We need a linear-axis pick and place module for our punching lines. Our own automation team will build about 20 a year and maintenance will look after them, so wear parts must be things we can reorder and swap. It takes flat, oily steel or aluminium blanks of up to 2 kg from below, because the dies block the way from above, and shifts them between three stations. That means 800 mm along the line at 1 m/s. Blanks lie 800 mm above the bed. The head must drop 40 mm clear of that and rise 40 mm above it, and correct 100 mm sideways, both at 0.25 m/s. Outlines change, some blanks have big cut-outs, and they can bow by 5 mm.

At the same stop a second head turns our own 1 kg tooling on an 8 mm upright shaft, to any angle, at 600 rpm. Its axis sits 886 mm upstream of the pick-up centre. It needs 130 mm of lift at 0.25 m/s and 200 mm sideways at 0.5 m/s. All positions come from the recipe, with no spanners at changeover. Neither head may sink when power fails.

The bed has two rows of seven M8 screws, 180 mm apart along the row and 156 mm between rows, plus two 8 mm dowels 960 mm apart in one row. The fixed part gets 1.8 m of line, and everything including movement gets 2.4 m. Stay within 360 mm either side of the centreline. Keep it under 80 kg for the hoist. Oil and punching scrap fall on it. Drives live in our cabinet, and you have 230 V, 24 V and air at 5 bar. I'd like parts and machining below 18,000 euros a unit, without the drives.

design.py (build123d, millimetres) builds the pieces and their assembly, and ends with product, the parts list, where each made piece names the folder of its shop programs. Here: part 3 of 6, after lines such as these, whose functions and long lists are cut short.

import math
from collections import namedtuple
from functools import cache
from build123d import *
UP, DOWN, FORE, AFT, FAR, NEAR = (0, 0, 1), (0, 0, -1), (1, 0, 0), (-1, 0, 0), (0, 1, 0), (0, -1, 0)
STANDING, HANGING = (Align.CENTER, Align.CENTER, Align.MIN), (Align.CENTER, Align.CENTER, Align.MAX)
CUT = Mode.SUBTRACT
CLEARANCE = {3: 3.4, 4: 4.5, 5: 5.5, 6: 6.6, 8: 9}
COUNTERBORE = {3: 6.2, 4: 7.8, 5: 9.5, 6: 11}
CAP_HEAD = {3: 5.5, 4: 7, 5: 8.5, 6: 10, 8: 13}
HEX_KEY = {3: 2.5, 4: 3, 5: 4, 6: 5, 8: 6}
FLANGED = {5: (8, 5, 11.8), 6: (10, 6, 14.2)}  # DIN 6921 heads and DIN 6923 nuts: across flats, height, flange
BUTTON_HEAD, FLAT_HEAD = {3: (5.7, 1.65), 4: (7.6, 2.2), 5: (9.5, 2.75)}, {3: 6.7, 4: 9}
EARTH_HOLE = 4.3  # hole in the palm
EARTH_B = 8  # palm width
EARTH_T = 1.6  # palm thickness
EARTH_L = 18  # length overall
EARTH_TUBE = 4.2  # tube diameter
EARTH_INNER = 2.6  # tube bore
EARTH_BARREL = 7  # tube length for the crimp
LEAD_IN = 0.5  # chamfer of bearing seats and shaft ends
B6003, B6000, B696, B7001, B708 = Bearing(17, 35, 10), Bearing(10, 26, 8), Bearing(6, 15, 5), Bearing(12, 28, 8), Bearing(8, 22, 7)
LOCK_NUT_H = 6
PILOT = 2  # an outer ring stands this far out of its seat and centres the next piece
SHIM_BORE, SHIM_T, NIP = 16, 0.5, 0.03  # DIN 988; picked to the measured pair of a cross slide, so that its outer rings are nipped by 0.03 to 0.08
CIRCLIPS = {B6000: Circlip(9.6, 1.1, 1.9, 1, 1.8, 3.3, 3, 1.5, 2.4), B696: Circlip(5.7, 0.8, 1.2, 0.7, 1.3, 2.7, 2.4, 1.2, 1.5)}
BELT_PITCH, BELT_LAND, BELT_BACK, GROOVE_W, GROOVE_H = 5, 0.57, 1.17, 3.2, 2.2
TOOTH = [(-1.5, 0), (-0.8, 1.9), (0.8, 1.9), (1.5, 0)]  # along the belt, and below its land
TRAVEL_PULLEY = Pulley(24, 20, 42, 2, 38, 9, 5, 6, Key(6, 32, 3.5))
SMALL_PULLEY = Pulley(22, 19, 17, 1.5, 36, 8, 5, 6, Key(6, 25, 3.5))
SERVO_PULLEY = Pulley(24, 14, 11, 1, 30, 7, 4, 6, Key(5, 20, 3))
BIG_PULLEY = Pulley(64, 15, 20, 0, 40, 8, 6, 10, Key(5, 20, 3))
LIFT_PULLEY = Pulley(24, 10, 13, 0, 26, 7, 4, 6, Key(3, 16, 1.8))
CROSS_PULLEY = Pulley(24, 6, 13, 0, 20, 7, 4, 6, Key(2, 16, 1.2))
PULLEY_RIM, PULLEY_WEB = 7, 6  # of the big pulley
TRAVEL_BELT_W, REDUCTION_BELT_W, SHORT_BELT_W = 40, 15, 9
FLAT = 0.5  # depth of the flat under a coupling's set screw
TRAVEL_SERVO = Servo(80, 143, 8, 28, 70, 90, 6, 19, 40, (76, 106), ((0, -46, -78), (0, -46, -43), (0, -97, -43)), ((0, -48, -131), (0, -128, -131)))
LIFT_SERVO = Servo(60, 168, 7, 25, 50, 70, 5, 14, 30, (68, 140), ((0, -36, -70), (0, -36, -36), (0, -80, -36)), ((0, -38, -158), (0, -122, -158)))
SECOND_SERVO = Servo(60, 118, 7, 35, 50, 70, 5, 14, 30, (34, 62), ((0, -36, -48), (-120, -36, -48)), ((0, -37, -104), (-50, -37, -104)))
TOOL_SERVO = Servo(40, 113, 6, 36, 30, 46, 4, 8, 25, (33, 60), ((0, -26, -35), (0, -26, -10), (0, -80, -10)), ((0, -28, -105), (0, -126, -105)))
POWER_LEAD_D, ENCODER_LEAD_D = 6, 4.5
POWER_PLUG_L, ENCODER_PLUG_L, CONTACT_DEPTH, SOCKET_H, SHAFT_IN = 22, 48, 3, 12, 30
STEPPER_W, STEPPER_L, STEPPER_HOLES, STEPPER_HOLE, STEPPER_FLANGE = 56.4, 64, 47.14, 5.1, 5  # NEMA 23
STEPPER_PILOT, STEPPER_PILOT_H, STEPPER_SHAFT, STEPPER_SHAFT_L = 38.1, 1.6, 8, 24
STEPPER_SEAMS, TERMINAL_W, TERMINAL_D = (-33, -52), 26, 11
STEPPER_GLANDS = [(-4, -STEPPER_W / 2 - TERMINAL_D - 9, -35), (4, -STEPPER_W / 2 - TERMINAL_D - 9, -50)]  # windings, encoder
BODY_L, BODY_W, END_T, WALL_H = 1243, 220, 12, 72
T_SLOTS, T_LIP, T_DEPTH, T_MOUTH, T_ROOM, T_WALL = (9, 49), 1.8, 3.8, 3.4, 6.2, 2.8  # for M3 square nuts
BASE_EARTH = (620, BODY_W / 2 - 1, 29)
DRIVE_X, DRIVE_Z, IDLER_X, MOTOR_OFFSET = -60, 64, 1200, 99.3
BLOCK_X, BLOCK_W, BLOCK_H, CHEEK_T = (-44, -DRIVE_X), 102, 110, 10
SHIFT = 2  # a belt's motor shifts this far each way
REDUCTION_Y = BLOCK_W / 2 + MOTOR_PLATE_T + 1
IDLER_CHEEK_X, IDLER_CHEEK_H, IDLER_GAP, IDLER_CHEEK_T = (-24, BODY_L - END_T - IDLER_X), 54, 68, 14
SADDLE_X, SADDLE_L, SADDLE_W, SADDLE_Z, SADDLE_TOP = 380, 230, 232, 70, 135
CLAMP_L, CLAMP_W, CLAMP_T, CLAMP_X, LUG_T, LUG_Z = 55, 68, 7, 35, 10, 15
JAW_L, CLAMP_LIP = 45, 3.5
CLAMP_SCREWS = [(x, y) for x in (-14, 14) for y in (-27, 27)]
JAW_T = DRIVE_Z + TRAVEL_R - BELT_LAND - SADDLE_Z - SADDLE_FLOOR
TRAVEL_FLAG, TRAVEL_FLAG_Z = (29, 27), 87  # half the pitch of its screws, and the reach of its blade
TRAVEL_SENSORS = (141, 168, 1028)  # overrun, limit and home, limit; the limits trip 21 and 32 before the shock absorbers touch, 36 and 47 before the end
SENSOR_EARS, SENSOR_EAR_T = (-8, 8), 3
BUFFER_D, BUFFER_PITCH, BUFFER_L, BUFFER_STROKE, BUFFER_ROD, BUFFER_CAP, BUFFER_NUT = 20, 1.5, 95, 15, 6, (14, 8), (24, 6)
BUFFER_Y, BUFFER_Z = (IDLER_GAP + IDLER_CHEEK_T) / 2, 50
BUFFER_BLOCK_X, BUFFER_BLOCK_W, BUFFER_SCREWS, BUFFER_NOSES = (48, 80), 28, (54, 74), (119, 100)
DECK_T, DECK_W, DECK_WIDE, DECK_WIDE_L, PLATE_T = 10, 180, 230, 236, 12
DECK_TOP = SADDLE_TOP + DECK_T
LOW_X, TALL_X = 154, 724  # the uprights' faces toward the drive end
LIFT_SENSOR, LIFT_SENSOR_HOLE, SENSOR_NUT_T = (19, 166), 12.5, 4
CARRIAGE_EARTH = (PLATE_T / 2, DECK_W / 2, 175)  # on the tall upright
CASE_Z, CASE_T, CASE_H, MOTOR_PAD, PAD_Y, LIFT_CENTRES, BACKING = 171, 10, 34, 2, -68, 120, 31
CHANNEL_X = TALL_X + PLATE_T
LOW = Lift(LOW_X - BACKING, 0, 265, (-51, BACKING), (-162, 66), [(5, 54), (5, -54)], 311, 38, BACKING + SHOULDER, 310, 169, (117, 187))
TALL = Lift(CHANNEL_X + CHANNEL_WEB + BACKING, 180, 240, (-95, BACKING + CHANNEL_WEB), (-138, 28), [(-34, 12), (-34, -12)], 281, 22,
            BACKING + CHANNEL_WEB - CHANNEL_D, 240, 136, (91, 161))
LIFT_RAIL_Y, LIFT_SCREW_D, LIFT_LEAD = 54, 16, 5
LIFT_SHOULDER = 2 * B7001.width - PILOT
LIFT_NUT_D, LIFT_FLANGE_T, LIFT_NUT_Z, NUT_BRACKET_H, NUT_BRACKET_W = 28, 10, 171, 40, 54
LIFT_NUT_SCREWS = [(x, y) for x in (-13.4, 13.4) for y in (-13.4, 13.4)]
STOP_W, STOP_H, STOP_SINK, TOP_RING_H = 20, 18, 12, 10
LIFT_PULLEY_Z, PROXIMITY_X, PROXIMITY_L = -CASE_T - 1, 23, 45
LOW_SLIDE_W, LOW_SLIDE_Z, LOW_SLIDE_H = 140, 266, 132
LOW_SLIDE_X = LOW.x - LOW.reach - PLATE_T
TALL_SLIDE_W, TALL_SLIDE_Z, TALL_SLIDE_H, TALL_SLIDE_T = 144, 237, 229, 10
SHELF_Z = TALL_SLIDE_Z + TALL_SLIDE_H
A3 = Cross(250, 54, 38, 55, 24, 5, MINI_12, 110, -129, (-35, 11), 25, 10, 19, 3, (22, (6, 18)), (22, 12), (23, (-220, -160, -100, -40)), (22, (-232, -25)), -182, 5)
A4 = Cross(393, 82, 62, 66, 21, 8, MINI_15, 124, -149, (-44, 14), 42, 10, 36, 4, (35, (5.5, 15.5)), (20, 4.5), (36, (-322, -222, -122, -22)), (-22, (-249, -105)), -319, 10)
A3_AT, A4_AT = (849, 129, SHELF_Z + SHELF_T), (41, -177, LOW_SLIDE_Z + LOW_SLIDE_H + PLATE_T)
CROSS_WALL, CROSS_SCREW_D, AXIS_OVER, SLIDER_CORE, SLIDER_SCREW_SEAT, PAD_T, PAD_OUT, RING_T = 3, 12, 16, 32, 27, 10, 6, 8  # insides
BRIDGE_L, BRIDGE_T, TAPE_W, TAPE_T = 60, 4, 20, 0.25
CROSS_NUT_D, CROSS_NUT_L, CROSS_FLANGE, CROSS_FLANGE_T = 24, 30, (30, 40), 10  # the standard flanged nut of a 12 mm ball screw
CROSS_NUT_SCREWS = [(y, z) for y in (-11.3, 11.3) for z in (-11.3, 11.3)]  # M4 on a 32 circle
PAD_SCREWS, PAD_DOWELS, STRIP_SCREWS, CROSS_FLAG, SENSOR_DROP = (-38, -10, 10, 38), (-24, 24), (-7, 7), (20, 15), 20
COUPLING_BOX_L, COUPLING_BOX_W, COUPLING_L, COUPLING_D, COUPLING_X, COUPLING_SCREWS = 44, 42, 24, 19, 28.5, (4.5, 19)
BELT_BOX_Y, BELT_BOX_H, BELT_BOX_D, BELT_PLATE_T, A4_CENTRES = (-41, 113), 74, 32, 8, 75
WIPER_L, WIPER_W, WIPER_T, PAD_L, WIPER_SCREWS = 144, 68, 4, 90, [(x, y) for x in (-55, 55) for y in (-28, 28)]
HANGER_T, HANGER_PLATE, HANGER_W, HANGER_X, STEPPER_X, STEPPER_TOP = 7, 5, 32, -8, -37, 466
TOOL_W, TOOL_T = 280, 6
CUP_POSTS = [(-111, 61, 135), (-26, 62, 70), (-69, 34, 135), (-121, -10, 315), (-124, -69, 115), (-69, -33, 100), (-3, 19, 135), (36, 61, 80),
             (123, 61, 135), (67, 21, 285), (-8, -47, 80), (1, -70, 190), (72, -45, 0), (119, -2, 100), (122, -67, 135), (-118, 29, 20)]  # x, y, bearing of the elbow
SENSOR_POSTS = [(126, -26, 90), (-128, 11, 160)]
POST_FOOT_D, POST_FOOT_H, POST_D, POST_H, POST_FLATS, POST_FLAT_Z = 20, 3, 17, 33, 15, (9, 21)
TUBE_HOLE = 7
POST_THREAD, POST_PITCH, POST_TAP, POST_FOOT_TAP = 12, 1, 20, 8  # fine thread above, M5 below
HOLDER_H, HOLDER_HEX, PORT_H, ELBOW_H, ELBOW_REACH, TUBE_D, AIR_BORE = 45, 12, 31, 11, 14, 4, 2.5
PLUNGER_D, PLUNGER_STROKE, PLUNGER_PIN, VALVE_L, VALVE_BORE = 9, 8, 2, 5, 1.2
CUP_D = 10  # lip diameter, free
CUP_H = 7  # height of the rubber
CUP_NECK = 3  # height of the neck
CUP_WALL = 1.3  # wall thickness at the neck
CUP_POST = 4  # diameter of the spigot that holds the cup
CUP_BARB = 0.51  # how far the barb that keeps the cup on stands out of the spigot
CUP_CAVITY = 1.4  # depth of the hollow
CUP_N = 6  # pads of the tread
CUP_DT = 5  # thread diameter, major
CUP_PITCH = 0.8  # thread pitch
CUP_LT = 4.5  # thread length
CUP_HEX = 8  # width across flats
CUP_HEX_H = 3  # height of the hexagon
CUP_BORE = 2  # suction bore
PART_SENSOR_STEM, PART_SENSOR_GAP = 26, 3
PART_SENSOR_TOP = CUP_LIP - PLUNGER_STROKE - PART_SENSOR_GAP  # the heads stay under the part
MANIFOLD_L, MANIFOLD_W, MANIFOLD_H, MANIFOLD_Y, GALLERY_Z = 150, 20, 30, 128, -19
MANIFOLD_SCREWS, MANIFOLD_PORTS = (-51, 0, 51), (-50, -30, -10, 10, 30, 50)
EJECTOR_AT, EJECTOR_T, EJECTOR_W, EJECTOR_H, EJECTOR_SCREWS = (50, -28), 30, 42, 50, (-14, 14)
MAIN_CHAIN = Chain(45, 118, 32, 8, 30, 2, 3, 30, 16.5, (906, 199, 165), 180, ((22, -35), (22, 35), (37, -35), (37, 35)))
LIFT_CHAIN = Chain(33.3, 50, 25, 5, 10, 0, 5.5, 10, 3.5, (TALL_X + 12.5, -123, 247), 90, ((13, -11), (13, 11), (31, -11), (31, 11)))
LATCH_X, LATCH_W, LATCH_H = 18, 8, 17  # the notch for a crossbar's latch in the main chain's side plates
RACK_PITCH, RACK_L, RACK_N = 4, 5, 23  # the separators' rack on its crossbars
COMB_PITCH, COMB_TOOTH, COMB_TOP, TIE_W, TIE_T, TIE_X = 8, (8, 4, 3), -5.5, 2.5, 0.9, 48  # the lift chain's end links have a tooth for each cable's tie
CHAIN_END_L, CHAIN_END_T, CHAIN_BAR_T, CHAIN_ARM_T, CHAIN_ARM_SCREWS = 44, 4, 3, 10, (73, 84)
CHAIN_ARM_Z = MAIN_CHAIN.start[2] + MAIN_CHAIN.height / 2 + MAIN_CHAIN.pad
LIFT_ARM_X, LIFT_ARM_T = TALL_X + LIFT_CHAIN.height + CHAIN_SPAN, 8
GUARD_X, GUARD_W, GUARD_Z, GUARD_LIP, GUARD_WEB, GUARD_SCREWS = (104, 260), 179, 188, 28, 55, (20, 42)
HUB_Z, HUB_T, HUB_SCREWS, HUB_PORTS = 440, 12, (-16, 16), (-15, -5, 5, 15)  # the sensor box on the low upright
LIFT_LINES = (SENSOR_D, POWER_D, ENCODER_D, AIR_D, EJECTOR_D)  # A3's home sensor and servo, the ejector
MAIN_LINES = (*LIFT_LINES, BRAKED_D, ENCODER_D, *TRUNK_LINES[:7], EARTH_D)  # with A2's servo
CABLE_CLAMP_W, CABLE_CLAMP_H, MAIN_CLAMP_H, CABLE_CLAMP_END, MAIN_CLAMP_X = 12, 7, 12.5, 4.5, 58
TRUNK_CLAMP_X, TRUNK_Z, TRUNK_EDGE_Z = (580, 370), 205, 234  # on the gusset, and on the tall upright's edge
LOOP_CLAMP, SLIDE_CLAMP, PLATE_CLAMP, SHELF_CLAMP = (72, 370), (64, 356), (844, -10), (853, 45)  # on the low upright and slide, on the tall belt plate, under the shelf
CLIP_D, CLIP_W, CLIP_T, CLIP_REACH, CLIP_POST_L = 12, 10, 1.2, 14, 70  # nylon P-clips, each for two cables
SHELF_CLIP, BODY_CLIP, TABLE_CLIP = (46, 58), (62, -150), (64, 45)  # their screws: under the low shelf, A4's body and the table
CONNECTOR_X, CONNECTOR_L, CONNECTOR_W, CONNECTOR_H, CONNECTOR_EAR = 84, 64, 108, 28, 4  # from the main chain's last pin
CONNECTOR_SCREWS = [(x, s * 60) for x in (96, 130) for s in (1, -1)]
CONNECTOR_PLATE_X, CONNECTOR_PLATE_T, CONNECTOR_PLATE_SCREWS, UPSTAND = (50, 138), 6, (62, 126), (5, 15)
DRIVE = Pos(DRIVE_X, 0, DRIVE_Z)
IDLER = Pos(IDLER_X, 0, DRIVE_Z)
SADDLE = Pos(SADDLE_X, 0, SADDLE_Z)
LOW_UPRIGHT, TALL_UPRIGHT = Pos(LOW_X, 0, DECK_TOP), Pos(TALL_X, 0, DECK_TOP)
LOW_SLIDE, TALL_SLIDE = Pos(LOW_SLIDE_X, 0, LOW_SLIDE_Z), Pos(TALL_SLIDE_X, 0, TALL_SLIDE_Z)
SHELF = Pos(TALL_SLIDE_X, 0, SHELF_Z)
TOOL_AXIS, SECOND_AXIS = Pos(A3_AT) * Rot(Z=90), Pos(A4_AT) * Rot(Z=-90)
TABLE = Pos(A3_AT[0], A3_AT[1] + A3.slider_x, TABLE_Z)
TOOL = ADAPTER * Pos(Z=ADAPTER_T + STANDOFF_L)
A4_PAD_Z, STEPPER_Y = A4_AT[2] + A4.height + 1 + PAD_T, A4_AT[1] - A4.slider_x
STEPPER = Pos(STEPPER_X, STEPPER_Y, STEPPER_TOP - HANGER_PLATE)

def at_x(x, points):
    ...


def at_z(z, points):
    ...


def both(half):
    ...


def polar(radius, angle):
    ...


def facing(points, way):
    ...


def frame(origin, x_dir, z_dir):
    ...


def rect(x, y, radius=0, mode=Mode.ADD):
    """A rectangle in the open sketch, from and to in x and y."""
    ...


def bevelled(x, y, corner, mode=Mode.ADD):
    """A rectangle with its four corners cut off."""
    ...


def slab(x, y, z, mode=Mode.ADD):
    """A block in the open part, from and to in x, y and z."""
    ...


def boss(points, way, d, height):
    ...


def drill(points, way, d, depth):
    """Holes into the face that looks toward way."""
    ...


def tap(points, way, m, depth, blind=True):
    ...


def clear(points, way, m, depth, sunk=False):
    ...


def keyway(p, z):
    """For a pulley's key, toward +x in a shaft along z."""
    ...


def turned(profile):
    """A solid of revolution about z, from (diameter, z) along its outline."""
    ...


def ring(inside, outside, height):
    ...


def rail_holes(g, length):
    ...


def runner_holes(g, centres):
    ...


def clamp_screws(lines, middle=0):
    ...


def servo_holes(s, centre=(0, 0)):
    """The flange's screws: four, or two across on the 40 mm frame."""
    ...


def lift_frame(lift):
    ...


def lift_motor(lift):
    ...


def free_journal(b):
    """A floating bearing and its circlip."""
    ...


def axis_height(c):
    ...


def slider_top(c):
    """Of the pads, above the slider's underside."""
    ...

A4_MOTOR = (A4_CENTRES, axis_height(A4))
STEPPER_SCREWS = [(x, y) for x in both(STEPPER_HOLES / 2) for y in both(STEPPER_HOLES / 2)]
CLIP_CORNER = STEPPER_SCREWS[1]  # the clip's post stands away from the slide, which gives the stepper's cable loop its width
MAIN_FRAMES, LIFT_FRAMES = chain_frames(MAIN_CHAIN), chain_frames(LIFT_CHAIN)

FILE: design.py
def make_connector_plate():
    """It lies beyond the main chain's fixed end and is screwed to the base's lower slot"""
    near = BODY_W / 2 - MAIN_CHAIN.start[1]
    with BuildPart() as part:
        with BuildSketch():
            rect(CONNECTOR_PLATE_X, (near, CONNECTOR_SCREWS[0][1] + 7), 2)
            rect((CONNECTOR_PLATE_X[0] + 16, CONNECTOR_PLATE_X[1] - 10), both(CONNECTOR_W / 2 - 4), 9, CUT)
        extrude(amount=UPSTAND[1])
        slab(CONNECTOR_PLATE_X, (near + UPSTAND[0], CONNECTOR_W), (CONNECTOR_PLATE_T, UPSTAND[1]), CUT)
        clear([(x, near, T_SLOTS[0]) for x in CONNECTOR_PLATE_SCREWS], NEAR, 3, UPSTAND[0])
        tap(at_z(0, CONNECTOR_SCREWS + [(MAIN_CLAMP_X, y) for y in clamp_screws(MAIN_LINES)]), DOWN, 4, CONNECTOR_PLATE_T, blind=False)
    return part.part


# ---------------------------------------------------------------- bought pieces

def hexagon(flats, z, height, mode=Mode.ADD):
    """A hexagonal prism in the open part, with a flat toward +x."""
    with BuildPart() as prism:
        with BuildSketch(Plane.XY.offset(z)):
            RegularPolygon(flats / 2, 6, major_radius=False, rotation=30)
        extrude(amount=height)
    add(prism.part, mode=mode)


@cache
def make_fastener(size):
    """A screw, bolt, nut or dowel by its standard's name."""
    standard, numbers = size.split()
    m, length = (int(n) for n in (numbers.strip("M") + "x0").split("x")[:2])
    tip = [(0, -length), (0.77 * m, -length), (m, 0.12 * m - length)]
    with BuildPart() as part:
        if standard == "ISO4762":
            add(turned([*tip, (m, 0), (CAP_HEAD[m], 0), (CAP_HEAD[m], 0.9 * m), (CAP_HEAD[m] - 0.2 * m, m), (0, m)]))
            hexagon(HEX_KEY[m], 0.45 * m, m, CUT)
        elif standard == "ISO7380":
            d, h = BUTTON_HEAD[m]
            add(turned([*tip, (m, 0), (d, 0), (d, 0.15 * h), (0.9 * d, 0.4 * h), (0.42 * d + 0.3, h), (0, h)]))
            hexagon(HEX_KEY[m] - 0.5 - 0.1 * m, 0.3 * h, h, CUT)
        elif standard == "ISO10642":
            add(turned([*tip, (m, (m - FLAT_HEAD[m]) / 2), (FLAT_HEAD[m], 0), (0, 0)]))
            hexagon(HEX_KEY[m] - 0.5, -0.4 * m, m, CUT)
        elif standard == "ISO4026":
            add(turned([*tip, (m, 0), (0, 0)]))
            hexagon(m / 2, -0.4 * length, m, CUT)
        elif standard in ("DIN6921", "DIN6923"):
            flats, height, rim = FLANGED[m]
            add(turned([*(tip + [(m, 0)] if length else [(0, 0)]), (rim, 0), (rim, 1), (flats - 0.2, 1.8), (0, 1.8)]))
            hexagon(flats, 0, height)
            if not length:
                drill([(0, 0, 0)], DOWN, m, height)
        else:
            add(turned([(0, 0), (0.8 * m, 0), (m, 0.1 * m), (m, length - 0.1 * m), (0.8 * m, length), (0, length)]))
    return part.part


def make_square_nut():  # DIN 562 M3
    with BuildPart() as part:
        Box(5.5, 5.5, 1.8, align=HANGING)
        drill([(0, 0, 0)], UP, 3, 1.8)
    return part.part


def make_hexagon_post(length, stud):
    with BuildPart() as part:
        hexagon(7, 0, length)
        boss([(0, 0, 0)], DOWN, 4, stud)
        drill([(0, 0, length)], UP, 4, 10)
    return part.part


@cache
def make_key(p):  # DIN 6885 A
    with BuildPart() as part:
        with BuildSketch(Plane.YZ):
            SlotOverall(p.key.length, p.key.width, rotation=90)
        extrude(amount=p.key.width)
    return part.part


@cache
def make_circlip(b):  # DIN 471, sprung into its groove
    c = CIRCLIPS[b]
    inner, aside = c.groove / 2, (c.gap + c.lug_w) / 2
    with BuildPart() as part:
        with BuildSketch():
            with Locations((0, 0.2 * c.back)):
                Circle(inner + 0.8 * c.back)
            rect(both(c.gap / 2 + c.lug_w), (-b.outside, -0.6 * inner))
            Circle(inner + c.lug, mode=Mode.INTERSECT)
            Circle(inner, mode=CUT)
            rect(both(c.gap / 2), (-b.outside, 0), mode=CUT)
            with Locations(*[(x, -math.sqrt((inner + c.lug - c.hole) ** 2 - aside ** 2)) for x in both(aside)]):
                Circle(c.hole / 2, mode=CUT)
        extrude(amount=c.t)
    return part.part


def make_bearing_shim():
    return ring(SHIM_BORE, B708.outside, SHIM_T)


def ring_split(b):
    return b.bore + 0.32 * (b.outside - b.bore)


@cache
def make_inner_ring(b):
    return ring(b.bore, ring_split(b), b.width)


@cache
def make_outer_ring(b):
    """With its two seals, which lie a little below its faces."""
    seal, land = ring_split(b) + 0.5, b.outside - (b.outside - b.bore) / 4
    return turned([(seal, 0.3), (land, 0.3), (land, 0), (b.outside, 0), (b.outside, b.width), (land, b.width), (land, b.width - 0.3), (seal, b.width - 0.3)])


def make_lock_nut(b):
    """Its nose bears on the inner ring alone."""
    outside = b.outside - 8
    with BuildPart() as part:
        add(turned([(b.bore, 0), (ring_split(b) - 0.5, 0), (ring_split(b) - 0.5, 1), (outside, 1), (outside, LOCK_NUT_H), (b.bore, LOCK_NUT_H)]))
        with Locations((0, 0, 1)), PolarLocations(outside / 2, 4):
            Box(3, 3, LOCK_NUT_H, align=STANDING, mode=CUT)
    return part.part


def rail_bar(g, length, play=0):
    w, waist, h = g.width / 2 + play, 0.365 * g.width + play, g.height
    with BuildPart() as part:
        with BuildSketch(Plane.YZ):
            Polygon((0, 0), (w, 0), (w, 0.45 * h), (waist, 0.58 * h), (waist, 0.68 * h), (w, 0.8 * h), (w, 0.95 * h + play), (w - 0.05 * h, h + play), (0, h + play), align=None)
            mirror(about=Plane.YZ)
        extrude(amount=length / 2, both=True)
    return part.part


@cache
def make_rail(g, length):
    holes = [(x, 0, g.height) for x in rail_holes(g, length)]
    with BuildPart() as part:
        add(rail_bar(g, length))
        clear(holes, UP, g.screw, g.height)
        drill(holes, UP, g.head, g.sink)
    return part.part


@cache
def make_runner(g):
    with BuildPart() as part:
        slab(both(g.steel_l / 2), both(g.block_w / 2), (g.gap, g.top))
        slab(both(g.block_l / 2), both(g.block_w / 2 - 0.5), (g.gap, g.top - 1))  # end caps and wipers
        add(rail_bar(g, g.block_l, 0.05), mode=CUT)
        drill(at_z(g.top, runner_holes(g, [(0, 0)])), UP, g.thread, g.deep)
    return part.part


def pitch_radius(p):
    return p.teeth * BELT_PITCH / (2 * math.pi)


def belt_middle(p):
    """Of the toothed face, from the hub's end."""
    return p.hub_l + p.flange + p.face / 2


def set_screw_at(p):
    """The first set screw's tip, on the key; the second stands square to it."""
    return (p.bore / 2 + p.key.width - p.key.depth, 0, p.hub_l / 2)


@cache
def make_pulley(p):
    crest, length = pitch_radius(p) - BELT_LAND, p.hub_l + 2 * p.flange + p.face
    with BuildPart() as part:
        with BuildSketch(Plane.XY.offset(p.hub_l)):
            Circle(crest)
            with PolarLocations(crest, p.teeth):
                SlotOverall(2 * GROOVE_H, GROOVE_W, mode=CUT)
        extrude(amount=length - p.hub_l)
        if p.flange:
            boss([(0, 0, p.hub_l), (0, 0, length - p.flange)], UP, 2 * crest + 5, p.flange)
        if p is BIG_PULLEY:
            for z, way in ((p.hub_l, DOWN), (length, UP)):
                drill([(0, 0, z)], way, 2 * (crest - PULLEY_RIM), (p.face - PULLEY_WEB) / 2)
        boss([(0, 0, 0)], UP, p.hub_d, belt_middle(p) if p is BIG_PULLEY else p.hub_l)
        drill([(0, 0, 0)], DOWN, p.bore, length)
        slab((0, set_screw_at(p)[0] + 0.2), both(p.key.width / 2), (0, length), CUT)
        for way in (AFT, NEAR):
            drill([(0, 0, set_screw_at(p)[2])], way, p.screw, p.hub_d)
    return part.part


def belt_lean(first, second, centres):
    return math.asin((pitch_radius(first) - pitch_radius(second)) / centres)


def second_phase(first, second, centres):
    """How far the second pulley is turned when the first has a groove square to the line of centres."""
    lean = belt_lean(first, second, centres)
    return math.degrees((lean * pitch_radius(first) + centres * math.cos(lean)) / pitch_radius(second) - lean) % (360 / second.teeth)


@cache
def make_belt(first, second, centres, width):
    """Round two pulleys on the x axis, the first at the origin. The travel belt's ends meet between its clamps"""
    r1, r2, lean = pitch_radius(first), pitch_radius(second), belt_lean(first, second, centres)
    run, wrap = centres * math.cos(lean), r2 * (math.pi - 2 * lean)
    length = 2 * run + wrap + r1 * (math.pi + 2 * lean)
    teeth = round(length / BELT_PITCH)

    def point(s, out):
        s %= length
        if s < run + wrap:
            x, r, angle, on = (0, r1, math.pi / 2 - lean, s) if s < run else (centres, r2, math.pi / 2 - lean - (s - run) / r2, 0)
        else:
            s -= run + wrap
            x, r, angle, on = (centres, r2, lean - math.pi / 2, s) if s < run else (0, r1, lean - math.pi / 2 - (s - run) / r1, 0)
        return (x + (r + out) * math.cos(angle) + on * math.sin(angle), (r + out) * math.sin(angle) - on * math.cos(angle))

    inside = [point(k * length / teeth - lean * r1 + s, -BELT_LAND - h) for k in range(teeth) for s, h in TOOTH]
    a, b, c, d = (point(s, BELT_BACK) for s in (0, run, run + wrap, 2 * run + wrap))
    with BuildPart() as part:
        with BuildLine() as back:
            Line(a, b)
            ThreePointArc(b, (centres + r2 + BELT_BACK, 0), c)
            Line(c, d)
            ThreePointArc(d, (-r1 - BELT_BACK, 0), a)
        extrude(Face(back.wire(), [Wire.make_polygon(at_z(0, inside))]), amount=width, dir=UP)
    return part.part


def make_belt_jaw():
    with BuildPart() as part:
        with BuildSketch(Plane.XZ):
            rect(both(JAW_L / 2), (0, JAW_T))
            with Locations(*[(k * BELT_PITCH, JAW_T) for k in range(-4, 5)]):
                SlotOverall(2 * GROOVE_H, GROOVE_W, rotation=90, mode=CUT)
        extrude(amount=CLAMP_W / 2, both=True)
        with BuildSketch(), Locations(*CLAMP_SCREWS):
            SlotCenterToCenter(4 * SHIFT, CLEARANCE[5])
        extrude(amount=JAW_T, mode=CUT)
    return part.part


def make_buffer():
    """The shock absorber's threaded body, with its nose on z = 0."""
    rod, cap, piston = BUFFER_ROD + 0.05, BUFFER_CAP[0], -BUFFER_STROKE
    return turned([(0, -BUFFER_L), (BUFFER_D - 2, -BUFFER_L), (BUFFER_D, 1 - BUFFER_L), (BUFFER_D, -1), (cap, 0), (rod, 0), (rod, piston),
                   (2 * BUFFER_ROD + 0.05, piston), (2 * BUFFER_ROD + 0.05, piston - BUFFER_STROKE - 8), (0, piston - BUFFER_STROKE - 8)])


def make_buffer_plunger():
    (cap, height), piston = BUFFER_CAP, -BUFFER_STROKE
    return turned([(0, piston - 6), (2 * BUFFER_ROD, piston - 6), (2 * BUFFER_ROD, piston), (BUFFER_ROD, piston), (BUFFER_ROD, BUFFER_STROKE),
                   (cap, BUFFER_STROKE), (cap, BUFFER_STROKE + height - 1), (cap - 2, BUFFER_STROKE + height), (0, BUFFER_STROKE + height)])


def make_thin_nut(d, flats, height):
    with BuildPart() as part:
        hexagon(flats, 0, height)
        drill([(0, 0, 0)], DOWN, d, height)
    return part.part


def make_lift_stop():
    with BuildPart() as part:
        Box(STOP_W, STOP_W, STOP_H, align=STANDING)
        clear([(0, 0, STOP_H)], UP, 4, STOP_H)
        drill([(0, 0, STOP_H)], UP, COUNTERBORE[4], STOP_SINK)
    return part.part


def make_top_ring():
    return ring(B6000.outside + 2, 36, TOP_RING_H)


def make_slide_ring():
    return ring(B696.outside + 1, CROSS_NUT_D, RING_T)


def make_glide_tape():
    with BuildPart() as part:
        Box(BRIDGE_L, TAPE_W, TAPE_T, align=STANDING)
    return part.part


def journal(b):
    """Two bearings and their lock nut."""
    return 2 * b.width + LOCK_NUT_H + 1


def screw_key(fixed, end_l, p):
    """The middle of the key in a ball screw's drive end."""
    return 2 + p.key.length / 2 - journal(fixed) - end_l


def ball_screw(d, length, fixed, free, end_l, p, keyed=True):
    """The shoulder for the fixed pair lies on z = 0, and the drive end below it has a keyway or a flat toward +x; the other end has a circlip's groove."""
    start, neck, clip, groove, tip = -journal(fixed) - end_l, free.bore + 2.5, CIRCLIPS[free], length + free.width, length + free_journal(free)
    with BuildPart() as part:
        add(turned([(0, start), (p.bore - 1, start), (p.bore, start + LEAD_IN), (p.bore, -journal(fixed)), (fixed.bore, -journal(fixed)), (fixed.bore, 0), (d, 0),
                    (d, length - 1.5), (neck, length - 1.5), (neck, length), (free.bore, length), (free.bore, groove), (clip.groove, groove),
                    (clip.groove, groove + clip.groove_w), (free.bore, groove + clip.groove_w), (free.bore, tip - LEAD_IN), (free.bore - 1, tip), (0, tip)]))
        if keyed:
            keyway(p, screw_key(fixed, end_l, p))
        else:
            slab((p.bore / 2 - FLAT, p.bore), both(p.bore), (start, -journal(fixed) - 0.5), CUT)
    return part.part


LIFT_END_L, PULLEY_END_L, COUPLING_END_L = 21, 19, 9.5


def make_lift_screw(lift):
    return ball_screw(LIFT_SCREW_D, lift.top - LIFT_SHOULDER, B7001, B6000, LIFT_END_L, LIFT_PULLEY)


def cross_shoulder(c):
    return c.block_t + PILOT - 2 * B708.width


def make_cross_screw(c):
    return ball_screw(CROSS_SCREW_D, cross_shoulder(c) + c.length, B708, B696, PULLEY_END_L if c is A4 else COUPLING_END_L, CROSS_PULLEY, keyed=c is A4)


def make_lift_nut():
    with BuildPart() as part:
        with BuildSketch():
            Circle(24)
            Rectangle(40, 48, mode=Mode.INTERSECT)
        extrude(amount=-LIFT_FLANGE_T)
        boss([(0, 0, 0)], UP, LIFT_NUT_D, NUT_BRACKET_H - 1)
        drill([(0, 0, -LIFT_FLANGE_T)], DOWN, LIFT_SCREW_D + 0.1, LIFT_FLANGE_T + NUT_BRACKET_H)
        clear(at_z(0, LIFT_NUT_SCREWS), UP, 5, LIFT_FLANGE_T)
    return part.part


def make_cross_nut():
    with BuildPart() as part:
        with BuildSketch(Plane.YZ):
            Circle(CROSS_FLANGE[1] / 2)
            Rectangle(*CROSS_FLANGE, mode=Mode.INTERSECT)
        extrude(amount=CROSS_FLANGE_T)
        boss([(0, 0, 0)], AFT, CROSS_NUT_D, CROSS_NUT_L)
        drill([(CROSS_FLANGE_T, 0, 0)], FORE, CROSS_SCREW_D + 0.1, CROSS_FLANGE_T + CROSS_NUT_L)
        clear(at_x(0, CROSS_NUT_SCREWS), AFT, 4, CROSS_FLANGE_T)
    return part.part


COUPLING_BORES = (CROSS_PULLEY.bore, TOOL_SERVO.shaft)


def make_coupling():
    small, big = COUPLING_BORES
    with BuildPart() as part:
        add(turned([(small, 0), (COUPLING_D, 0), (COUPLING_D, 9), (COUPLING_D - 3, 9), (COUPLING_D - 3, 15), (COUPLING_D, 15), (COUPLING_D, COUPLING_L),
                    (big, COUPLING_L), (big, 9.2), (small, 9.2)]))
        drill([(0, 0, z) for z in COUPLING_SCREWS], AFT, 4, COUPLING_D)
    return part.part


def lead_end(path):
    return facing([path[-1]], Vector(path[-1]) - Vector(path[-2]))[0]


def lead(path, d, plug):
    """A motor's lead with its plug."""
    with BuildPart() as part:
        with BuildLine() as line:
            FilletPolyline(*path, radius=12) if len(path) > 2 else Line(*path)
        with BuildSketch(Plane(origin=path[0], z_dir=Vector(path[1]) - Vector(path[0]))):
            Circle(d / 2)
        sweep(path=line.wire())
        with Locations(lead_end(path)):
            add(plug)
    return part.part


def make_power_plug(poles=4):
    """Two rows of poles."""
    width = 4 + 2 * poles
    with BuildPart() as part:
        Box(width, 12, POWER_PLUG_L - 8, align=STANDING)
        Box(width - 3, 9, POWER_PLUG_L, align=STANDING)
        slab(both(2), (0, 7.5), (3, 12))  # latch
    return part.part


def make_encoder_plug():
    return turned([(0, 0), (16, 0), (19, 1.5), (19, 10), (16, 10), (16, 13), (18.5, 13), (18.5, 24), (17, 24), (17, 36), (14, 36), (14, ENCODER_PLUG_L), (0, ENCODER_PLUG_L)])


def relieved(width, screws, head):
    """A motor's section, with its corners hollowed for the screws."""
    with BuildSketch() as section:
        bevelled(both(width / 2), both(width / 2), 2)
        with Locations(*[(x, y) for x in both(width / 2) for y in both(width / 2)]):
            RectangleRounded(width - screws + head + 1, width - screws + head + 1, head / 2, mode=CUT)
    return section.sketch


@cache
def make_servo(s):
    """The flange lies on z = 0 and the sockets on -y."""
    half, stack, head = s.frame / 2, s.encoder - s.length, CAP_HEAD[s.screw]
    with BuildPart() as part:
        with BuildSketch():
            bevelled(both(half), both(half), s.frame / 20)
        extrude(amount=-s.flange)
        boss([(0, 0, 0)], UP, s.pilot, 3)
        extrude(relieved(s.frame - 2, s.circle / math.sqrt(2), head), stack, dir=UP)
        with Locations((0, 0, stack)), PolarLocations(half - 1, 4), GridLocations(1, 0.45 * s.frame, 1, 2):  # flutes along the stack
            Box(2, 1.5, -stack - s.flange, align=STANDING, mode=CUT)
        for z in (-s.flange - 4, stack):  # end shields
            extrude(Pos(Z=z) * relieved(s.frame, s.circle / math.sqrt(2), head), 6, dir=UP)
        with BuildSketch(Plane.XY.offset(stack)):
            bevelled(both(half - 1), both(half - 1), s.frame - 2 - (s.circle - head - 1) / math.sqrt(2))
        extrude(amount=-s.encoder)
        chamfer(part.faces().sort_by(Axis.Z)[0].edges(), 1.5)
        slab(both(9), (3 - half, -half - SOCKET_H), (-s.socket[0], -s.socket[1]))
        slab(both(8), (3 - half, -half - SOCKET_H + 1), (s.encoder_lead[0][2] - 7, s.encoder_lead[0][2] + 9))
        boss([(x, -half - SOCKET_H, -sum(s.socket) / 2) for x in both(6)], NEAR, 4, 1)  # the sockets' screws
        boss([(x, 1 - half - SOCKET_H, s.encoder_lead[0][2] + 6) for x in both(5.5)], NEAR, 3, 1)
        if s is not TRAVEL_SERVO:  # its leads run free to the host's sockets
            add(lead(s.power_lead, POWER_LEAD_D, make_power_plug(6 if s is LIFT_SERVO else 4)))  # two more poles for a brake
            add(lead(s.encoder_lead, ENCODER_LEAD_D, make_encoder_plug()))
        clear(at_z(0, servo_holes(s)), UP, s.screw, s.flange)
        drill([(0, 0, 3)], UP, s.shaft + 0.1, 3 + SHAFT_IN + 0.5)
    return part.part


def servo_key(s, p):
    return s.shaft_l - p.key.length / 2 - 1


def motor_shaft(d, length):
    return turned([(0, -SHAFT_IN), (d, -SHAFT_IN), (d, length - LEAD_IN), (d - 2 * LEAD_IN, length), (0, length)])


def flatted_shaft(d, length):
    with BuildPart() as part:
        add(motor_shaft(d, length))
        slab((d / 2 - FLAT, d), both(d), (length - 16, length), CUT)
    return part.part


def make_servo_shaft(s, p):
    with BuildPart() as part:
        add(motor_shaft(s.shaft, s.shaft_l))
        keyway(p, servo_key(s, p))
    return part.part


def make_tool_servo_shaft():
    return flatted_shaft(TOOL_SERVO.shaft, TOOL_SERVO.shaft_l)


def make_stepper():
    """Flange, stack, end shield and encoder; the terminal cover is on -y."""
    half, front = STEPPER_W / 2, -STEPPER_W / 2 - TERMINAL_D
    with BuildPart() as part:
        with BuildSketch():
            RectangleRounded(STEPPER_W, STEPPER_W, 4)
        extrude(amount=-STEPPER_FLANGE)
        boss([(0, 0, 0)], UP, STEPPER_PILOT, STEPPER_PILOT_H)
        extrude(relieved(STEPPER_W - 2, STEPPER_HOLES, 8), STEPPER_L, dir=DOWN)
        for top, bottom in zip((0, *STEPPER_SEAMS), (*STEPPER_SEAMS, -STEPPER_L - 0.6)):
            extrude(Pos(Z=top) * relieved(STEPPER_W - 1, STEPPER_HOLES, 8), top - bottom - 0.6, dir=DOWN)
        with BuildSketch(Plane.YZ):
            Polygon((2 - half, -16), (-half - 2, -16), (front, -26), (front, -58), (2 - half, -58), align=None)
        extrude(amount=TERMINAL_W / 2, both=True)
        for gland in STEPPER_GLANDS:
            boss([gland], FAR, 9, front - gland[1])
        drill(at_z(0, STEPPER_SCREWS), UP, STEPPER_HOLE, STEPPER_FLANGE)
        drill([(0, 0, STEPPER_PILOT_H)], UP, STEPPER_SHAFT + 0.1, SHAFT_IN + 2)
    return part.part


def make_stepper_shaft():
    return flatted_shaft(STEPPER_SHAFT, STEPPER_SHAFT_L)


@cache
def make_slot_sensor():
    """It stands on z = 0 with its fork toward +y."""
    with BuildPart() as part:
        slab(both(3.5), (-7, 17), (0, 14))
        slab(both(3.5), (7, 17), (4.5, 9), CUT)
        slab(both(SENSOR_EARS[1] + 4), both(3.5), (0, SENSOR_EAR_T))
        clear([(x, 0, 0) for x in SENSOR_EARS], DOWN, 3, SENSOR_EAR_T)
    return part.part


def make_proximity_sensor():
    return turned([(0, 0), (11, 0), (12, 0.5), (12, PROXIMITY_L - 5), (9, PROXIMITY_L - 5), (9, PROXIMITY_L), (0, PROXIMITY_L)])


def make_sensor_box():
    with BuildPart() as part:
        with BuildSketch(Plane.XZ):
            rect((-37, 6), both(24), 3)
        extrude(amount=-HUB_T)
        boss([(-20, HUB_T, z) for z in HUB_PORTS], FAR, 8, 7)
        clear([(0, HUB_T, z) for z in HUB_SCREWS], FAR, 4, HUB_T)
    return part.part


PLUNGER_PIN_Z = -6


@cache
def make_cup_holder():
    """The sleeve of a level compensator; its cross pin ends the plunger's stroke and keeps it from turning. The spring inside isn't drawn"""
    with BuildPart() as part:
        boss([(0, 0, 0)], DOWN, POST_THREAD, POST_TAP - 2)
        hexagon(14, 0, 3)
        drill([(0, 0, 3)], UP, PLUNGER_D + 0.05, POST_TAP)
        slab(both(PLUNGER_D / 2 + 0.5), both(PLUNGER_PIN / 2), [PLUNGER_PIN_Z + z for z in both(PLUNGER_PIN / 2)])
    return part.part


@cache
def make_cup_plunger():
    foot, slot = PLUNGER_PIN_Z - PLUNGER_PIN - 0.5, PLUNGER_PIN_Z - PLUNGER_PIN / 2
    with BuildPart() as part:
        add(turned([(0, foot), (PLUNGER_D, foot), (PLUNGER_D, HOLDER_H - 4), (8, HOLDER_H - 4), (8, HOLDER_H), (0, HOLDER_H)]))
        hexagon(HOLDER_HEX, PORT_H - 10, 19)
        slab(both(PLUNGER_D), both(PLUNGER_PIN / 2 + 0.03), (slot, slot + PLUNGER_PIN + PLUNGER_STROKE), CUT)
        drill([(0, 0, HOLDER_H)], UP, 5, CUP_LT + 1 + VALVE_L)
        drill([(0, 0, HOLDER_H)], UP, AIR_BORE, HOLDER_H - PORT_H + 2)
        drill([(HOLDER_HEX / 2, 0, PORT_H)], FORE, 5, 5)
    return part.part


@cache
def make_check_valve():
    """Its ball shuts when a cup draws free air, and isn't drawn"""
    with BuildPart() as part:
        add(ring(VALVE_BORE, 5, VALVE_L))
        hexagon(2.5, VALVE_L - 1.5, 1.5, CUT)
    return part.part


@cache
def make_cup_fitting():
    up, down = (Align.CENTER, Align.CENTER, Align.MIN), (Align.CENTER, Align.CENTER, Align.MAX)
    with BuildPart() as fitting:
        with BuildSketch():
            RegularPolygon(CUP_HEX / 2, 6, major_radius=False)
        extrude(amount=-CUP_HEX_H)
        Cylinder(CUP_DT / 2, CUP_LT, align=up)
        chamfer(fitting.faces().sort_by(Axis.Z)[-1].edges(), CUP_PITCH * 0.6)
        Cylinder(CUP_POST / 2, CUP_HEX_H + CUP_NECK, align=down)  # the spigot in the cup's neck
        with Locations((0, 0, -CUP_HEX_H - 0.5 * CUP_NECK)):  # barb that keeps the cup on
            Cone(CUP_POST / 2, CUP_POST / 2 + CUP_BARB, 0.4 * CUP_NECK, align=down)
        Cylinder(CUP_BORE / 2, 100, mode=Mode.SUBTRACT)
    return fitting.part


@cache
def make_cup_cup():
    top, low, b = -CUP_HEX_H, -CUP_HEX_H - CUP_H, CUP_POST / 2
    roof, lip = low + CUP_CAVITY, max(0.4, CUP_WALL / 4)
    with BuildPart() as cup:
        with BuildSketch(Plane.XZ):
            with BuildLine():
                Polyline((b, top), (b + CUP_WALL, top), (b + CUP_WALL, top - CUP_NECK * 0.8), (CUP_D * 0.36 + 0.5, roof + CUP_WALL * 0.7), (CUP_D / 2, low + lip), (CUP_D / 2, low), (CUP_D * 0.33, roof), (b, roof), close=True)
            make_face()
        revolve(axis=Axis.Z)
        with Locations((0, 0, top - 0.5 * CUP_NECK)):  # snaps over the spigot's barb
            Cone(b, b + CUP_BARB, 0.4 * CUP_NECK, align=(Align.CENTER, Align.CENTER, Align.MAX), mode=Mode.SUBTRACT)
        if CUP_N:  # pads that keep the sheet from being drawn in
            with Locations((0, 0, roof - CUP_CAVITY * 0.2)), PolarLocations(CUP_D * 0.25, CUP_N):
                Box(CUP_D * 0.14, CUP_D * 0.04, CUP_CAVITY * 0.6)
    return cup.part


@cache
def make_elbow(thread, flats):
    """It seats on z = 0, and the tube comes from +x."""
    with BuildPart() as part:
        boss([(0, 0, 0)], DOWN, thread, 4 if thread == 5 else 6)
        hexagon(flats, 0, 3)
        boss([(0, 0, 0)], UP, 7, ELBOW_H)
        with Locations(*facing([(0, 0, ELBOW_H)], FORE)):
            add(turned([(0, -5.5), (6, -5.5), (9.5, -4), (9.5, ELBOW_REACH - 2), (7.5, ELBOW_REACH - 2), (7.5, ELBOW_REACH), (0, ELBOW_REACH)]))
        drill([(0, 0, ELBOW_H + 1)], UP, AIR_BORE, ELBOW_H + 7)
        drill([(ELBOW_REACH, 0, ELBOW_H)], FORE, TUBE_D + 0.1, ELBOW_REACH + 1.5)
    return part.part


def make_part_sensor():
    with BuildPart() as part:
        boss([(0, 0, PART_SENSOR_STEM)], DOWN, POST_THREAD, PART_SENSOR_STEM + POST_TAP - 2)
        hexagon(14, 0, 3)
        with BuildSketch(Plane.XY.offset(PART_SENSOR_STEM)):
            RectangleRounded(21, 11, 1.5)
        extrude(amount=PART_SENSOR_TOP - PART_SENSOR_STEM)
        drill([(x, 0, PART_SENSOR_TOP) for x in both(4.5)], UP, 6, 0.6)  # lenses
    return part.part


EJECTOR_OUTLETS = [(EJECTOR_T / 2 + 6, y, -14) for y in both(10)]
EJECTOR_INLETS = [(x, EJECTOR_W / 2 + 6, -7) for x in both(7)]  # air, and the lead of valve and switch
EJECTOR_INPUTS = [(0, -EJECTOR_W / 2 - 6, z) for z in (-14, -26)]  # the part sensors


def make_ejector():
    with BuildPart() as part:
        with BuildSketch():
            RectangleRounded(EJECTOR_T, EJECTOR_W, 3)
        extrude(amount=-EJECTOR_H)
        for points, way in ((EJECTOR_OUTLETS, AFT), (EJECTOR_INLETS, NEAR), (EJECTOR_INPUTS, FAR)):
            boss(points, way, 10, 6)
        drill([(0, y, 0) for y in EJECTOR_SCREWS], UP, 4, 11)
    return part.part


def chain_cheeks(c, pins, eyes, x):
    """The side plates of a link that runs from x[0] to x[1]: outer plates with eyes at one end, inner plates with pins at the other."""
    r, side, relief = c.height / 2, c.width / 2, c.height / 4
    solid = [end + s * relief * (end in (pins, eyes)) for end, s in zip(x, (1, -1))]
    with BuildPart() as part:
        with BuildSketch(Plane.XZ.offset(-side)):
            rect(solid, both(r))
            with Locations(*[(at, 0) for at in (pins, eyes) if at is not None]):
                Circle(r + 0.3, mode=CUT)
        extrude(amount=c.cheek)
        for at, y in ((eyes, side), (pins, side - c.cheek / 2 - 0.1)):
            if at is not None:
                with BuildSketch(Plane.XZ.offset(-y)):
                    with Locations((at, 0)):
                        Circle(r)
                    rect((at, at + r + 2) if at == x[0] else (at - r - 2, at), both(r))
                    if c is MAIN_CHAIN and at == eyes:  # a square end, whose corner keeps the chain from sagging
                        rect((at, at + r), (-r, 0))
                        rect((at + relief - 1, at + r + 1), both(r), mode=CUT)
                extrude(amount=c.cheek / 2 - 0.1)
        if eyes is not None:
            drill([(eyes, side, 0)], FAR, 0.3 * c.height + 0.2, c.cheek)
        if pins is not None:
            boss([(pins, side - c.cheek, 0)], FAR, 0.3 * c.height, c.cheek - 0.5)
        mirror(about=Plane.XZ)
    return part.part


@cache
def make_chain_link(c):
    inner, back = c.width / 2 - c.cheek, -c.height / 2
    with BuildPart() as part:
        add(chain_cheeks(c, *((0, c.pitch) if c is MAIN_CHAIN else (c.pitch, 0)), (0, c.pitch)))
        for s in (1, -1):  # crossbars
            z = (s * c.height / 2, s * (c.height / 2 - CHAIN_BAR_T))
            slab(((c.pitch - c.bar) / 2, (c.pitch + c.bar) / 2), both(inner - 0.2), z)
            slab((c.pitch / 2 - 4, c.pitch / 2 + 4), both(inner), z)
        if c is MAIN_CHAIN:
            with Locations(*[(c.pitch - LATCH_X, y, back) for y in both(c.width / 2)]):
                Box(LATCH_W, 3, LATCH_H, align=STANDING, mode=CUT)
            with Locations(((c.pitch - c.bar) / 2, 0, back)), GridLocations(1, RACK_PITCH, 1, RACK_N):
                Box(2 * RACK_L, RACK_PITCH / 2, 1, align=STANDING, mode=CUT)
    return part.part


COMB = [(k - (len(LIFT_LINES) - 1) / 2) * COMB_PITCH for k in range(len(LIFT_LINES))]


def make_chain_end(c, first):
    """The end link on the carriage, which comes first, or the other one."""
    way, back, (length, width, thick) = (-1 if first else 1), -c.height / 2 - c.pad, COMB_TOOTH
    with BuildPart() as part:
        add(chain_cheeks(c, *((0, None) if first == (c is LIFT_CHAIN) else (None, 0)), sorted((0, way * CHAIN_END_L))))
        slab((way * 8, way * CHAIN_END_L), both(c.width / 2 - c.cheek - 0.2), (back, back + CHAIN_END_T))
        slab((way * (c.height / 2 + 1), way * CHAIN_END_L), both(c.width / 2), (back, back + CHAIN_END_T))
        clear([(way * x, y, back) for x, y in c.holes], DOWN, 4, CHAIN_END_T)
        if c is LIFT_CHAIN:
            with Locations(*[(way * CHAIN_END_L, y, COMB_TOP) for y in COMB]):
                Box(2 * length, width, thick, align=HANGING)
    return part.part

@cache
def make_cable_tie(d):
    """Drawn tight round a comb's tooth, whose top is z = 0, and a cable along x"""
    _, width, thick = COMB_TOOTH
    with BuildPart() as part:
        with BuildSketch(Plane.YZ):
            for t, mode in ((TIE_T, Mode.ADD), (0, CUT)):
                foot, waist = width / 2 + t, max(d, width) / 2 + t
                Polygon((-foot, -thick - t), (foot, -thick - t), (waist, d - waist + t), (-waist, d - waist + t), align=None, mode=mode)
                with Locations((0, d - waist + t)):
                    Circle(waist, mode=mode)
        extrude(amount=TIE_W / 2, both=True)
        slab(both(TIE_W / 2 + 1), both(width / 2), (-thick - TIE_T, -thick - TIE_T - 2.8))  # ratchet head
    return part.part


@cache
def make_cable_clip():
    """Drawn closed."""
    r = CLIP_D / 2 + CLIP_T
    with BuildPart() as part:
        with BuildSketch(Plane.XZ):
            rect((0, CLIP_REACH + CLIP_W / 2), (0, 2 * CLIP_T))
            with Locations((0, r)):
                Circle(r)
                Circle(CLIP_D / 2, mode=CUT)
        extrude(amount=CLIP_W / 2, both=True)
        clear([(CLIP_REACH, 0, 0)], DOWN, 4, 2 * CLIP_T)
    return part.part


def make_chain_connector():
    """The chain's lines come in at -x, and the host's plug goes on at +x"""
    end, (first, side), (last, _) = CONNECTOR_X + CONNECTOR_L, CONNECTOR_SCREWS[0], CONNECTOR_SCREWS[-1]
    with BuildPart() as part:
        with BuildSketch(Plane.YZ.offset(CONNECTOR_X)):
            rect(both(CONNECTOR_W / 2), (0, CONNECTOR_H), 2)
        extrude(amount=CONNECTOR_L)
        slab((first - 6, last + 6), both(side + 6), (0, CONNECTOR_EAR))
        with BuildSketch(Plane.YZ.offset(end)), Locations((0, CONNECTOR_H / 2)), GridLocations(CONNECTOR_W / 6 - 1, 1, 6, 1):  # keyed modules
            bevelled(both(7), both(CONNECTOR_H / 2 - 4), 2)
        extrude(amount=-14, mode=CUT)
        clear(at_z(0, CONNECTOR_SCREWS), DOWN, 4, CONNECTOR_EAR)
    return part.part


def make_earth_lug():
    end = EARTH_L - EARTH_B / 2
    with BuildPart() as lug:
        with BuildSketch():
            Circle(EARTH_B / 2)
            with Locations((EARTH_B / 4, 0)):
                Rectangle(EARTH_B / 2 + 0.2, EARTH_B)
            Circle(EARTH_HOLE / 2, mode=Mode.SUBTRACT)
        extrude(amount=EARTH_T)
        with BuildSketch(Plane.YZ.offset(EARTH_B / 2)):  # the flat palm opens into the tube
            with Locations((0, EARTH_T / 2)):
                RectangleRounded(EARTH_B, EARTH_T, 0.2 * EARTH_T)
        with BuildSketch(Plane.YZ.offset(end - EARTH_BARREL)):
            with Locations((0, EARTH_TUBE / 2)):
                RectangleRounded(EARTH_TUBE, EARTH_TUBE, EARTH_TUBE / 2 - 0.02)  # as good as round
        loft()
        with BuildSketch(Plane.YZ.offset(end - EARTH_BARREL)):
            with Locations((0, EARTH_TUBE / 2)):
                Circle(EARTH_TUBE / 2)
        extrude(amount=EARTH_BARREL)
        with BuildSketch(Plane.YZ.offset(end)):
            with Locations((0, EARTH_TUBE / 2)):
                Circle(EARTH_INNER / 2)
        extrude(amount=-EARTH_BARREL, mode=Mode.SUBTRACT)
        with Locations((end - EARTH_BARREL + 1.3, 0, EARTH_TUBE)):
            Cylinder(0.8, EARTH_TUBE, mode=Mode.SUBTRACT)  # to see that the wire is home
    return lug.part


@cache
def make_grommet():  # pushed in from below
    return turned([(TUBE_D + 0.5, TOOL_T), (TUBE_HOLE, TOOL_T), (TUBE_HOLE, 0), (10, 0), (9, -1.5), (TUBE_D + 0.5, -1.5)])


# ---------------------------------------------------------------- places

LIFTS = {"lift": TALL, "second lift": LOW}
CROSSES = {"tool slide": (A3, TOOL_AXIS), "second slide": (A4, SECOND_AXIS)}
CARRIER = {"tool slide": "lift", "second slide": "second lift"}


def placed(at, points, way):
    return [at * spot for spot in facing(points, way)]


def point(at, x=0, y=0, z=0):
    return tuple((at * Pos(x, y, z)).position)


def direction(at, way=UP):
    return tuple(round(v, 6) for v in Vector(point(at, *way)) - at.position)


def across(at, y):
    """A frame for a shaft, pulley or ring that lies across the travel, with its key or flat on top."""
    return at * frame((0, y, 0), UP, FAR)


def key_at(shaft, p, z):
    return shaft * Pos(p.bore / 2 - p.key.depth, 0, z)


def sensor_frame(at, origin, way):
    return at * frame(origin, Vector(UP).cross(Vector(way)), way)


TRAVEL_MOTOR_AT = DRIVE * Pos(X=-MOTOR_OFFSET)
ROTOR_PHASE = Rot(Z=second_phase(BIG_PULLEY, SMALL_PULLEY, MOTOR_OFFSET))
TRAVEL_SERVO_AT = across(TRAVEL_MOTOR_AT, BLOCK_W / 2)
TRAVEL_PULLEYS = [across(at, -belt_middle(TRAVEL_PULLEY)) for at in (DRIVE, IDLER)]
BIG_PULLEY_AT, SMALL_PULLEY_AT = across(DRIVE, REDUCTION_Y), across(TRAVEL_MOTOR_AT, REDUCTION_Y) * ROTOR_PHASE
TRAVEL_BEARINGS = [across(DRIVE, -BLOCK_W / 2 - PILOT), across(DRIVE, BLOCK_W / 2), across(IDLER, -IDLER_GAP / 2 - B6003.width), across(IDLER, IDLER_GAP / 2)]
IDLER_END, IDLER_CHEEKS = Pos(X=BODY_L) * Rot(Z=180), [IDLER * Rot(X=turn) * Pos(Y=IDLER_GAP / 2) for turn in (180, 0)]
CLAMPS = [Pos(SADDLE_X, 0, 0) * Rot(Z=turn) * Pos(X=CLAMP_X) for turn in (0, 180)]
TRAVEL_FLAG_AT = sensor_frame(Pos(), (SADDLE_X, -SADDLE_W / 2, TRAVEL_FLAG_Z), NEAR)
TRAVEL_SENSORS_AT = [sensor_frame(Pos(), (x, -BODY_W / 2, T_SLOTS[1]), NEAR) for x in TRAVEL_SENSORS]
BUFFER_BLOCKS = [SADDLE * Rot(Z=turn) * Pos(Y=BUFFER_Y) for turn in (180, 0)]
BUFFERS, BUFFER_NUTS = ([at * frame((x, 0, BUFFER_Z - SADDLE_Z), UP, FORE) for at, x in zip(BUFFER_BLOCKS, xs)] for xs in (BUFFER_NOSES, 2 * BUFFER_BLOCK_X[1:]))
HUB = Pos(LOW_X + PLATE_T / 2, DECK_W / 2, HUB_Z)
GUARD = Pos(LOW_X, DECK_W / 2, GUARD_Z)
LOW_SHELF = LOW_SLIDE * Pos(Z=LOW_SLIDE_H)
RIB = SHELF * Pos(X=TALL_SLIDE_T)
LIFT_ARM, CHAIN_ARM = Pos(LIFT_ARM_X, 0, SHELF_Z), Pos(CHANNEL_X, 0, CHAIN_ARM_Z)
HANGER = Pos(HANGER_X, STEPPER_Y, A4_PAD_Z)
EJECTOR = TABLE * Pos(*EJECTOR_AT)
EARTH_LUGS = {"frame": Pos(X=END_T) * frame(BASE_EARTH, FORE, FAR), "carriage": TALL_UPRIGHT * frame(CARRIAGE_EARTH, DOWN, FAR)}


def lift_rails(lift, z):
    return [lift_frame(lift) * frame((lift.rail_x, y, z), UP, AFT) for y in both(LIFT_RAIL_Y)]


def lift_spindle(lift, z):
    """On the screw's axis, with the key square to the belt."""
    return lift_frame(lift) * Pos(Z=z) * Rot(Z=lift.motor_angle - 90)


def lift_rotor(lift, z):
    return lift_frame(lift) * frame((*lift_motor(lift), z), (*polar(1, lift.motor_angle - 90), 0), DOWN)


def lift_servo(lift):
    return lift_frame(lift) * frame((*lift_motor(lift), MOTOR_PAD), AFT if lift is LOW else FAR, DOWN)


def lift_pulley(lift):
    return lift_spindle(lift, LIFT_PULLEY_Z) * Rot(X=180)


def lift_bearings(lift):
    return [lift_spindle(lift, LIFT_SHOULDER - k * B7001.width) for k in (1, 2)]


def lift_sensor(lift, x):
    y, z = LIFT_SENSOR
    return lift_frame(lift) * frame((x, y if lift is LOW else -y, DECK_TOP + z - CASE_Z), UP, FORE)


def cross_spindle(c, at, x, way=AFT):
    return at * frame((x, 0, axis_height(c)), UP, way)


def cross_slider_at(c, at):
    return at * Pos(c.slider_x, 0, c.floor + c.guide.top)


def cross_nut_at(c, at):
    return cross_slider_at(c, at) * Pos(c.slider_l / 2, 0, AXIS_OVER)


def cross_flag_at(c, at):
    return sensor_frame(cross_slider_at(c, at), (0, c.upper / 2 + PAD_OUT, slider_top(c) - PAD_T / 2), FAR)


def cross_sensor_at(c, at):
    return sensor_frame(at, (c.sensor_x, c.upper / 2, c.height - SENSOR_DROP), FAR)


def strip_guides(c, at):
    return [at * Pos(c.slider_x, 0, c.height) * Rot(Z=turn) * Pos(X=c.slider_l / 2) for turn in (0, 180)]


def clamp_at(foot, way, across_cables, height=CABLE_CLAMP_H):
    """A cable clamp's parting plane, over its foot on a face that looks toward way."""
    return frame(foot, Vector(across_cables).cross(Vector(way)), way) * Pos(Z=height)


def clamp_halves(frames):
    return [half for at in frames for half in (at, at * Rot(Y=180))]


def clip_at(screw):
    """A P-clip under a face, with its cables on the drive end's side of its screw."""
    return frame(screw, FORE, DOWN) * Pos(X=-CLIP_REACH)


COUPLING_BOX = TOOL_AXIS * Pos(A3.block_t, 0, axis_height(A3))
COUPLING = cross_spindle(A3, TOOL_AXIS, COUPLING_X, FORE)
TOOL_SERVO_AT = COUPLING_BOX * frame((COUPLING_BOX_L, 0, 0), NEAR, AFT)
BELT_PLATE = SECOND_AXIS * Pos(X=A4.block_t)
BELT_BOX = BELT_PLATE * frame((BELT_BOX_D, 0, 0), UP, AFT)
SECOND_SERVO_AT = BELT_PLATE * frame((0, *A4_MOTOR), UP, FORE)
CROSS_PULLEY_AT = cross_spindle(A4, BELT_PLATE, BELT_PLATE_T + 1, FORE)
SERVO_PULLEYS = [*[lift_rotor(lift, LIFT_PULLEY_Z) for lift in LIFTS.values()], SECOND_SERVO_AT * Pos(Z=BELT_PLATE_T + 1)]
SLIDER_CAP = cross_slider_at(A4, SECOND_AXIS) * Pos(Z=slider_top(A4) - WIPER_T)
BELT_EDGE = belt_middle(SERVO_PULLEY) - SHORT_BELT_W / 2
SERVO_KEYS = [*[key_at(lift_rotor(lift, MOTOR_PAD), SERVO_PULLEY, servo_key(LIFT_SERVO, SERVO_PULLEY)) for lift in LIFTS.values()],
              key_at(SECOND_SERVO_AT, SERVO_PULLEY, servo_key(SECOND_SERVO, SERVO_PULLEY))]

CONNECTOR_PLATE = Pos(MAIN_FRAMES[-1].position.X, MAIN_CHAIN.start[1])
CONNECTOR = CONNECTOR_PLATE * Pos(Z=CONNECTOR_PLATE_T)
CONNECTOR_NUTS = [CONNECTOR_PLATE * frame((x, BODY_W / 2 - T_LIP - MAIN_CHAIN.start[1], T_SLOTS[0]), FORE, FAR) for x in CONNECTOR_PLATE_SCREWS]
MAIN_CLAMPS = [clamp_at((MAIN_CHAIN.start[0] + MAIN_CLAMP_X, MAIN_CHAIN.start[1], CHAIN_ARM_Z), DOWN, FAR, MAIN_CLAMP_H),
               clamp_at(point(CONNECTOR, MAIN_CLAMP_X), UP, FAR, MAIN_CLAMP_H)]
LIFT_CLAMPS = [clamp_at((*PLATE_CLAMP, CASE_Z), UP, FORE), clamp_at((*SHELF_CLAMP, SHELF_Z), DOWN, FORE)]
TRUNK_CLAMPS = [clamp_at(foot, FAR, UP) for foot in ((TALL_X + PLATE_T / 2, DECK_W / 2, TRUNK_EDGE_Z), *[(x, PLATE_T / 2, TRUNK_Z) for x in TRUNK_CLAMP_X])]
LOOP_CLAMPS = [clamp_at((LOW_X + PLATE_T, *LOOP_CLAMP), FORE, UP), clamp_at((LOW_SLIDE_X, *SLIDE_CLAMP), AFT, UP)]
CLIP_POST = STEPPER * frame((*CLIP_CORNER, -STEPPER_FLANGE), FORE, DOWN)
CLIPS = {"shelf": clip_at((*SHELF_CLIP, LOW_SHELF.position.Z)), "body": clip_at((*BODY_CLIP, A4_AT[2])),
         "stepper": clip_at(point(CLIP_POST, z=CLIP_POST_L)), "table": clip_at(point(TABLE, *TABLE_CLIP))}
CLIP_BODIES = ("second lift", "second lift", "second slide", "tool slide")


def tie_places(d):
    """On the combs of both ends of the lift chain."""
    return [at * Pos(x, y, COMB_TOP) for at, x in ((LIFT_FRAMES[0], -TIE_X), (LIFT_FRAMES[-1], TIE_X)) for y, line in zip(COMB, LIFT_LINES) if line == d]


HOLDERS = [TOOL * Pos(x, y, TOOL_T + POST_H) * Rot(Z=bearing) for x, y, bearing in CUP_POSTS]
CUP_BODIES = [f"cup {n + 1}" for n in range(len(HOLDERS))]
PART_SENSORS = [TOOL * Pos(x, y, TOOL_T + POST_H) * Rot(Z=bearing) for x, y, bearing in SENSOR_POSTS]
MANIFOLDS = [TOOL * Rot(Z=turn) * Pos(Y=-MANIFOLD_Y) for turn in (0, 180)]
CUP_ELBOWS = [at * frame((HOLDER_HEX / 2, 0, PORT_H), DOWN, FORE) for at in HOLDERS]
PORT_ELBOWS = [at * frame((x, 0, -MANIFOLD_H), FAR, DOWN) for at in MANIFOLDS for x in MANIFOLD_PORTS]
INLET_ELBOWS = [at * frame((0, MANIFOLD_W / 2, GALLERY_Z), DOWN, FAR) for at in MANIFOLDS]
END_ELBOWS = [at * frame((s * MANIFOLD_L / 2, 0, GALLERY_Z), FAR, (s, 0, 0)) for at in MANIFOLDS for s in (-1, 1)]


# ---------------------------------------------------------------- fastenings

Fastening = namedtuple("Fastening", "size body places")
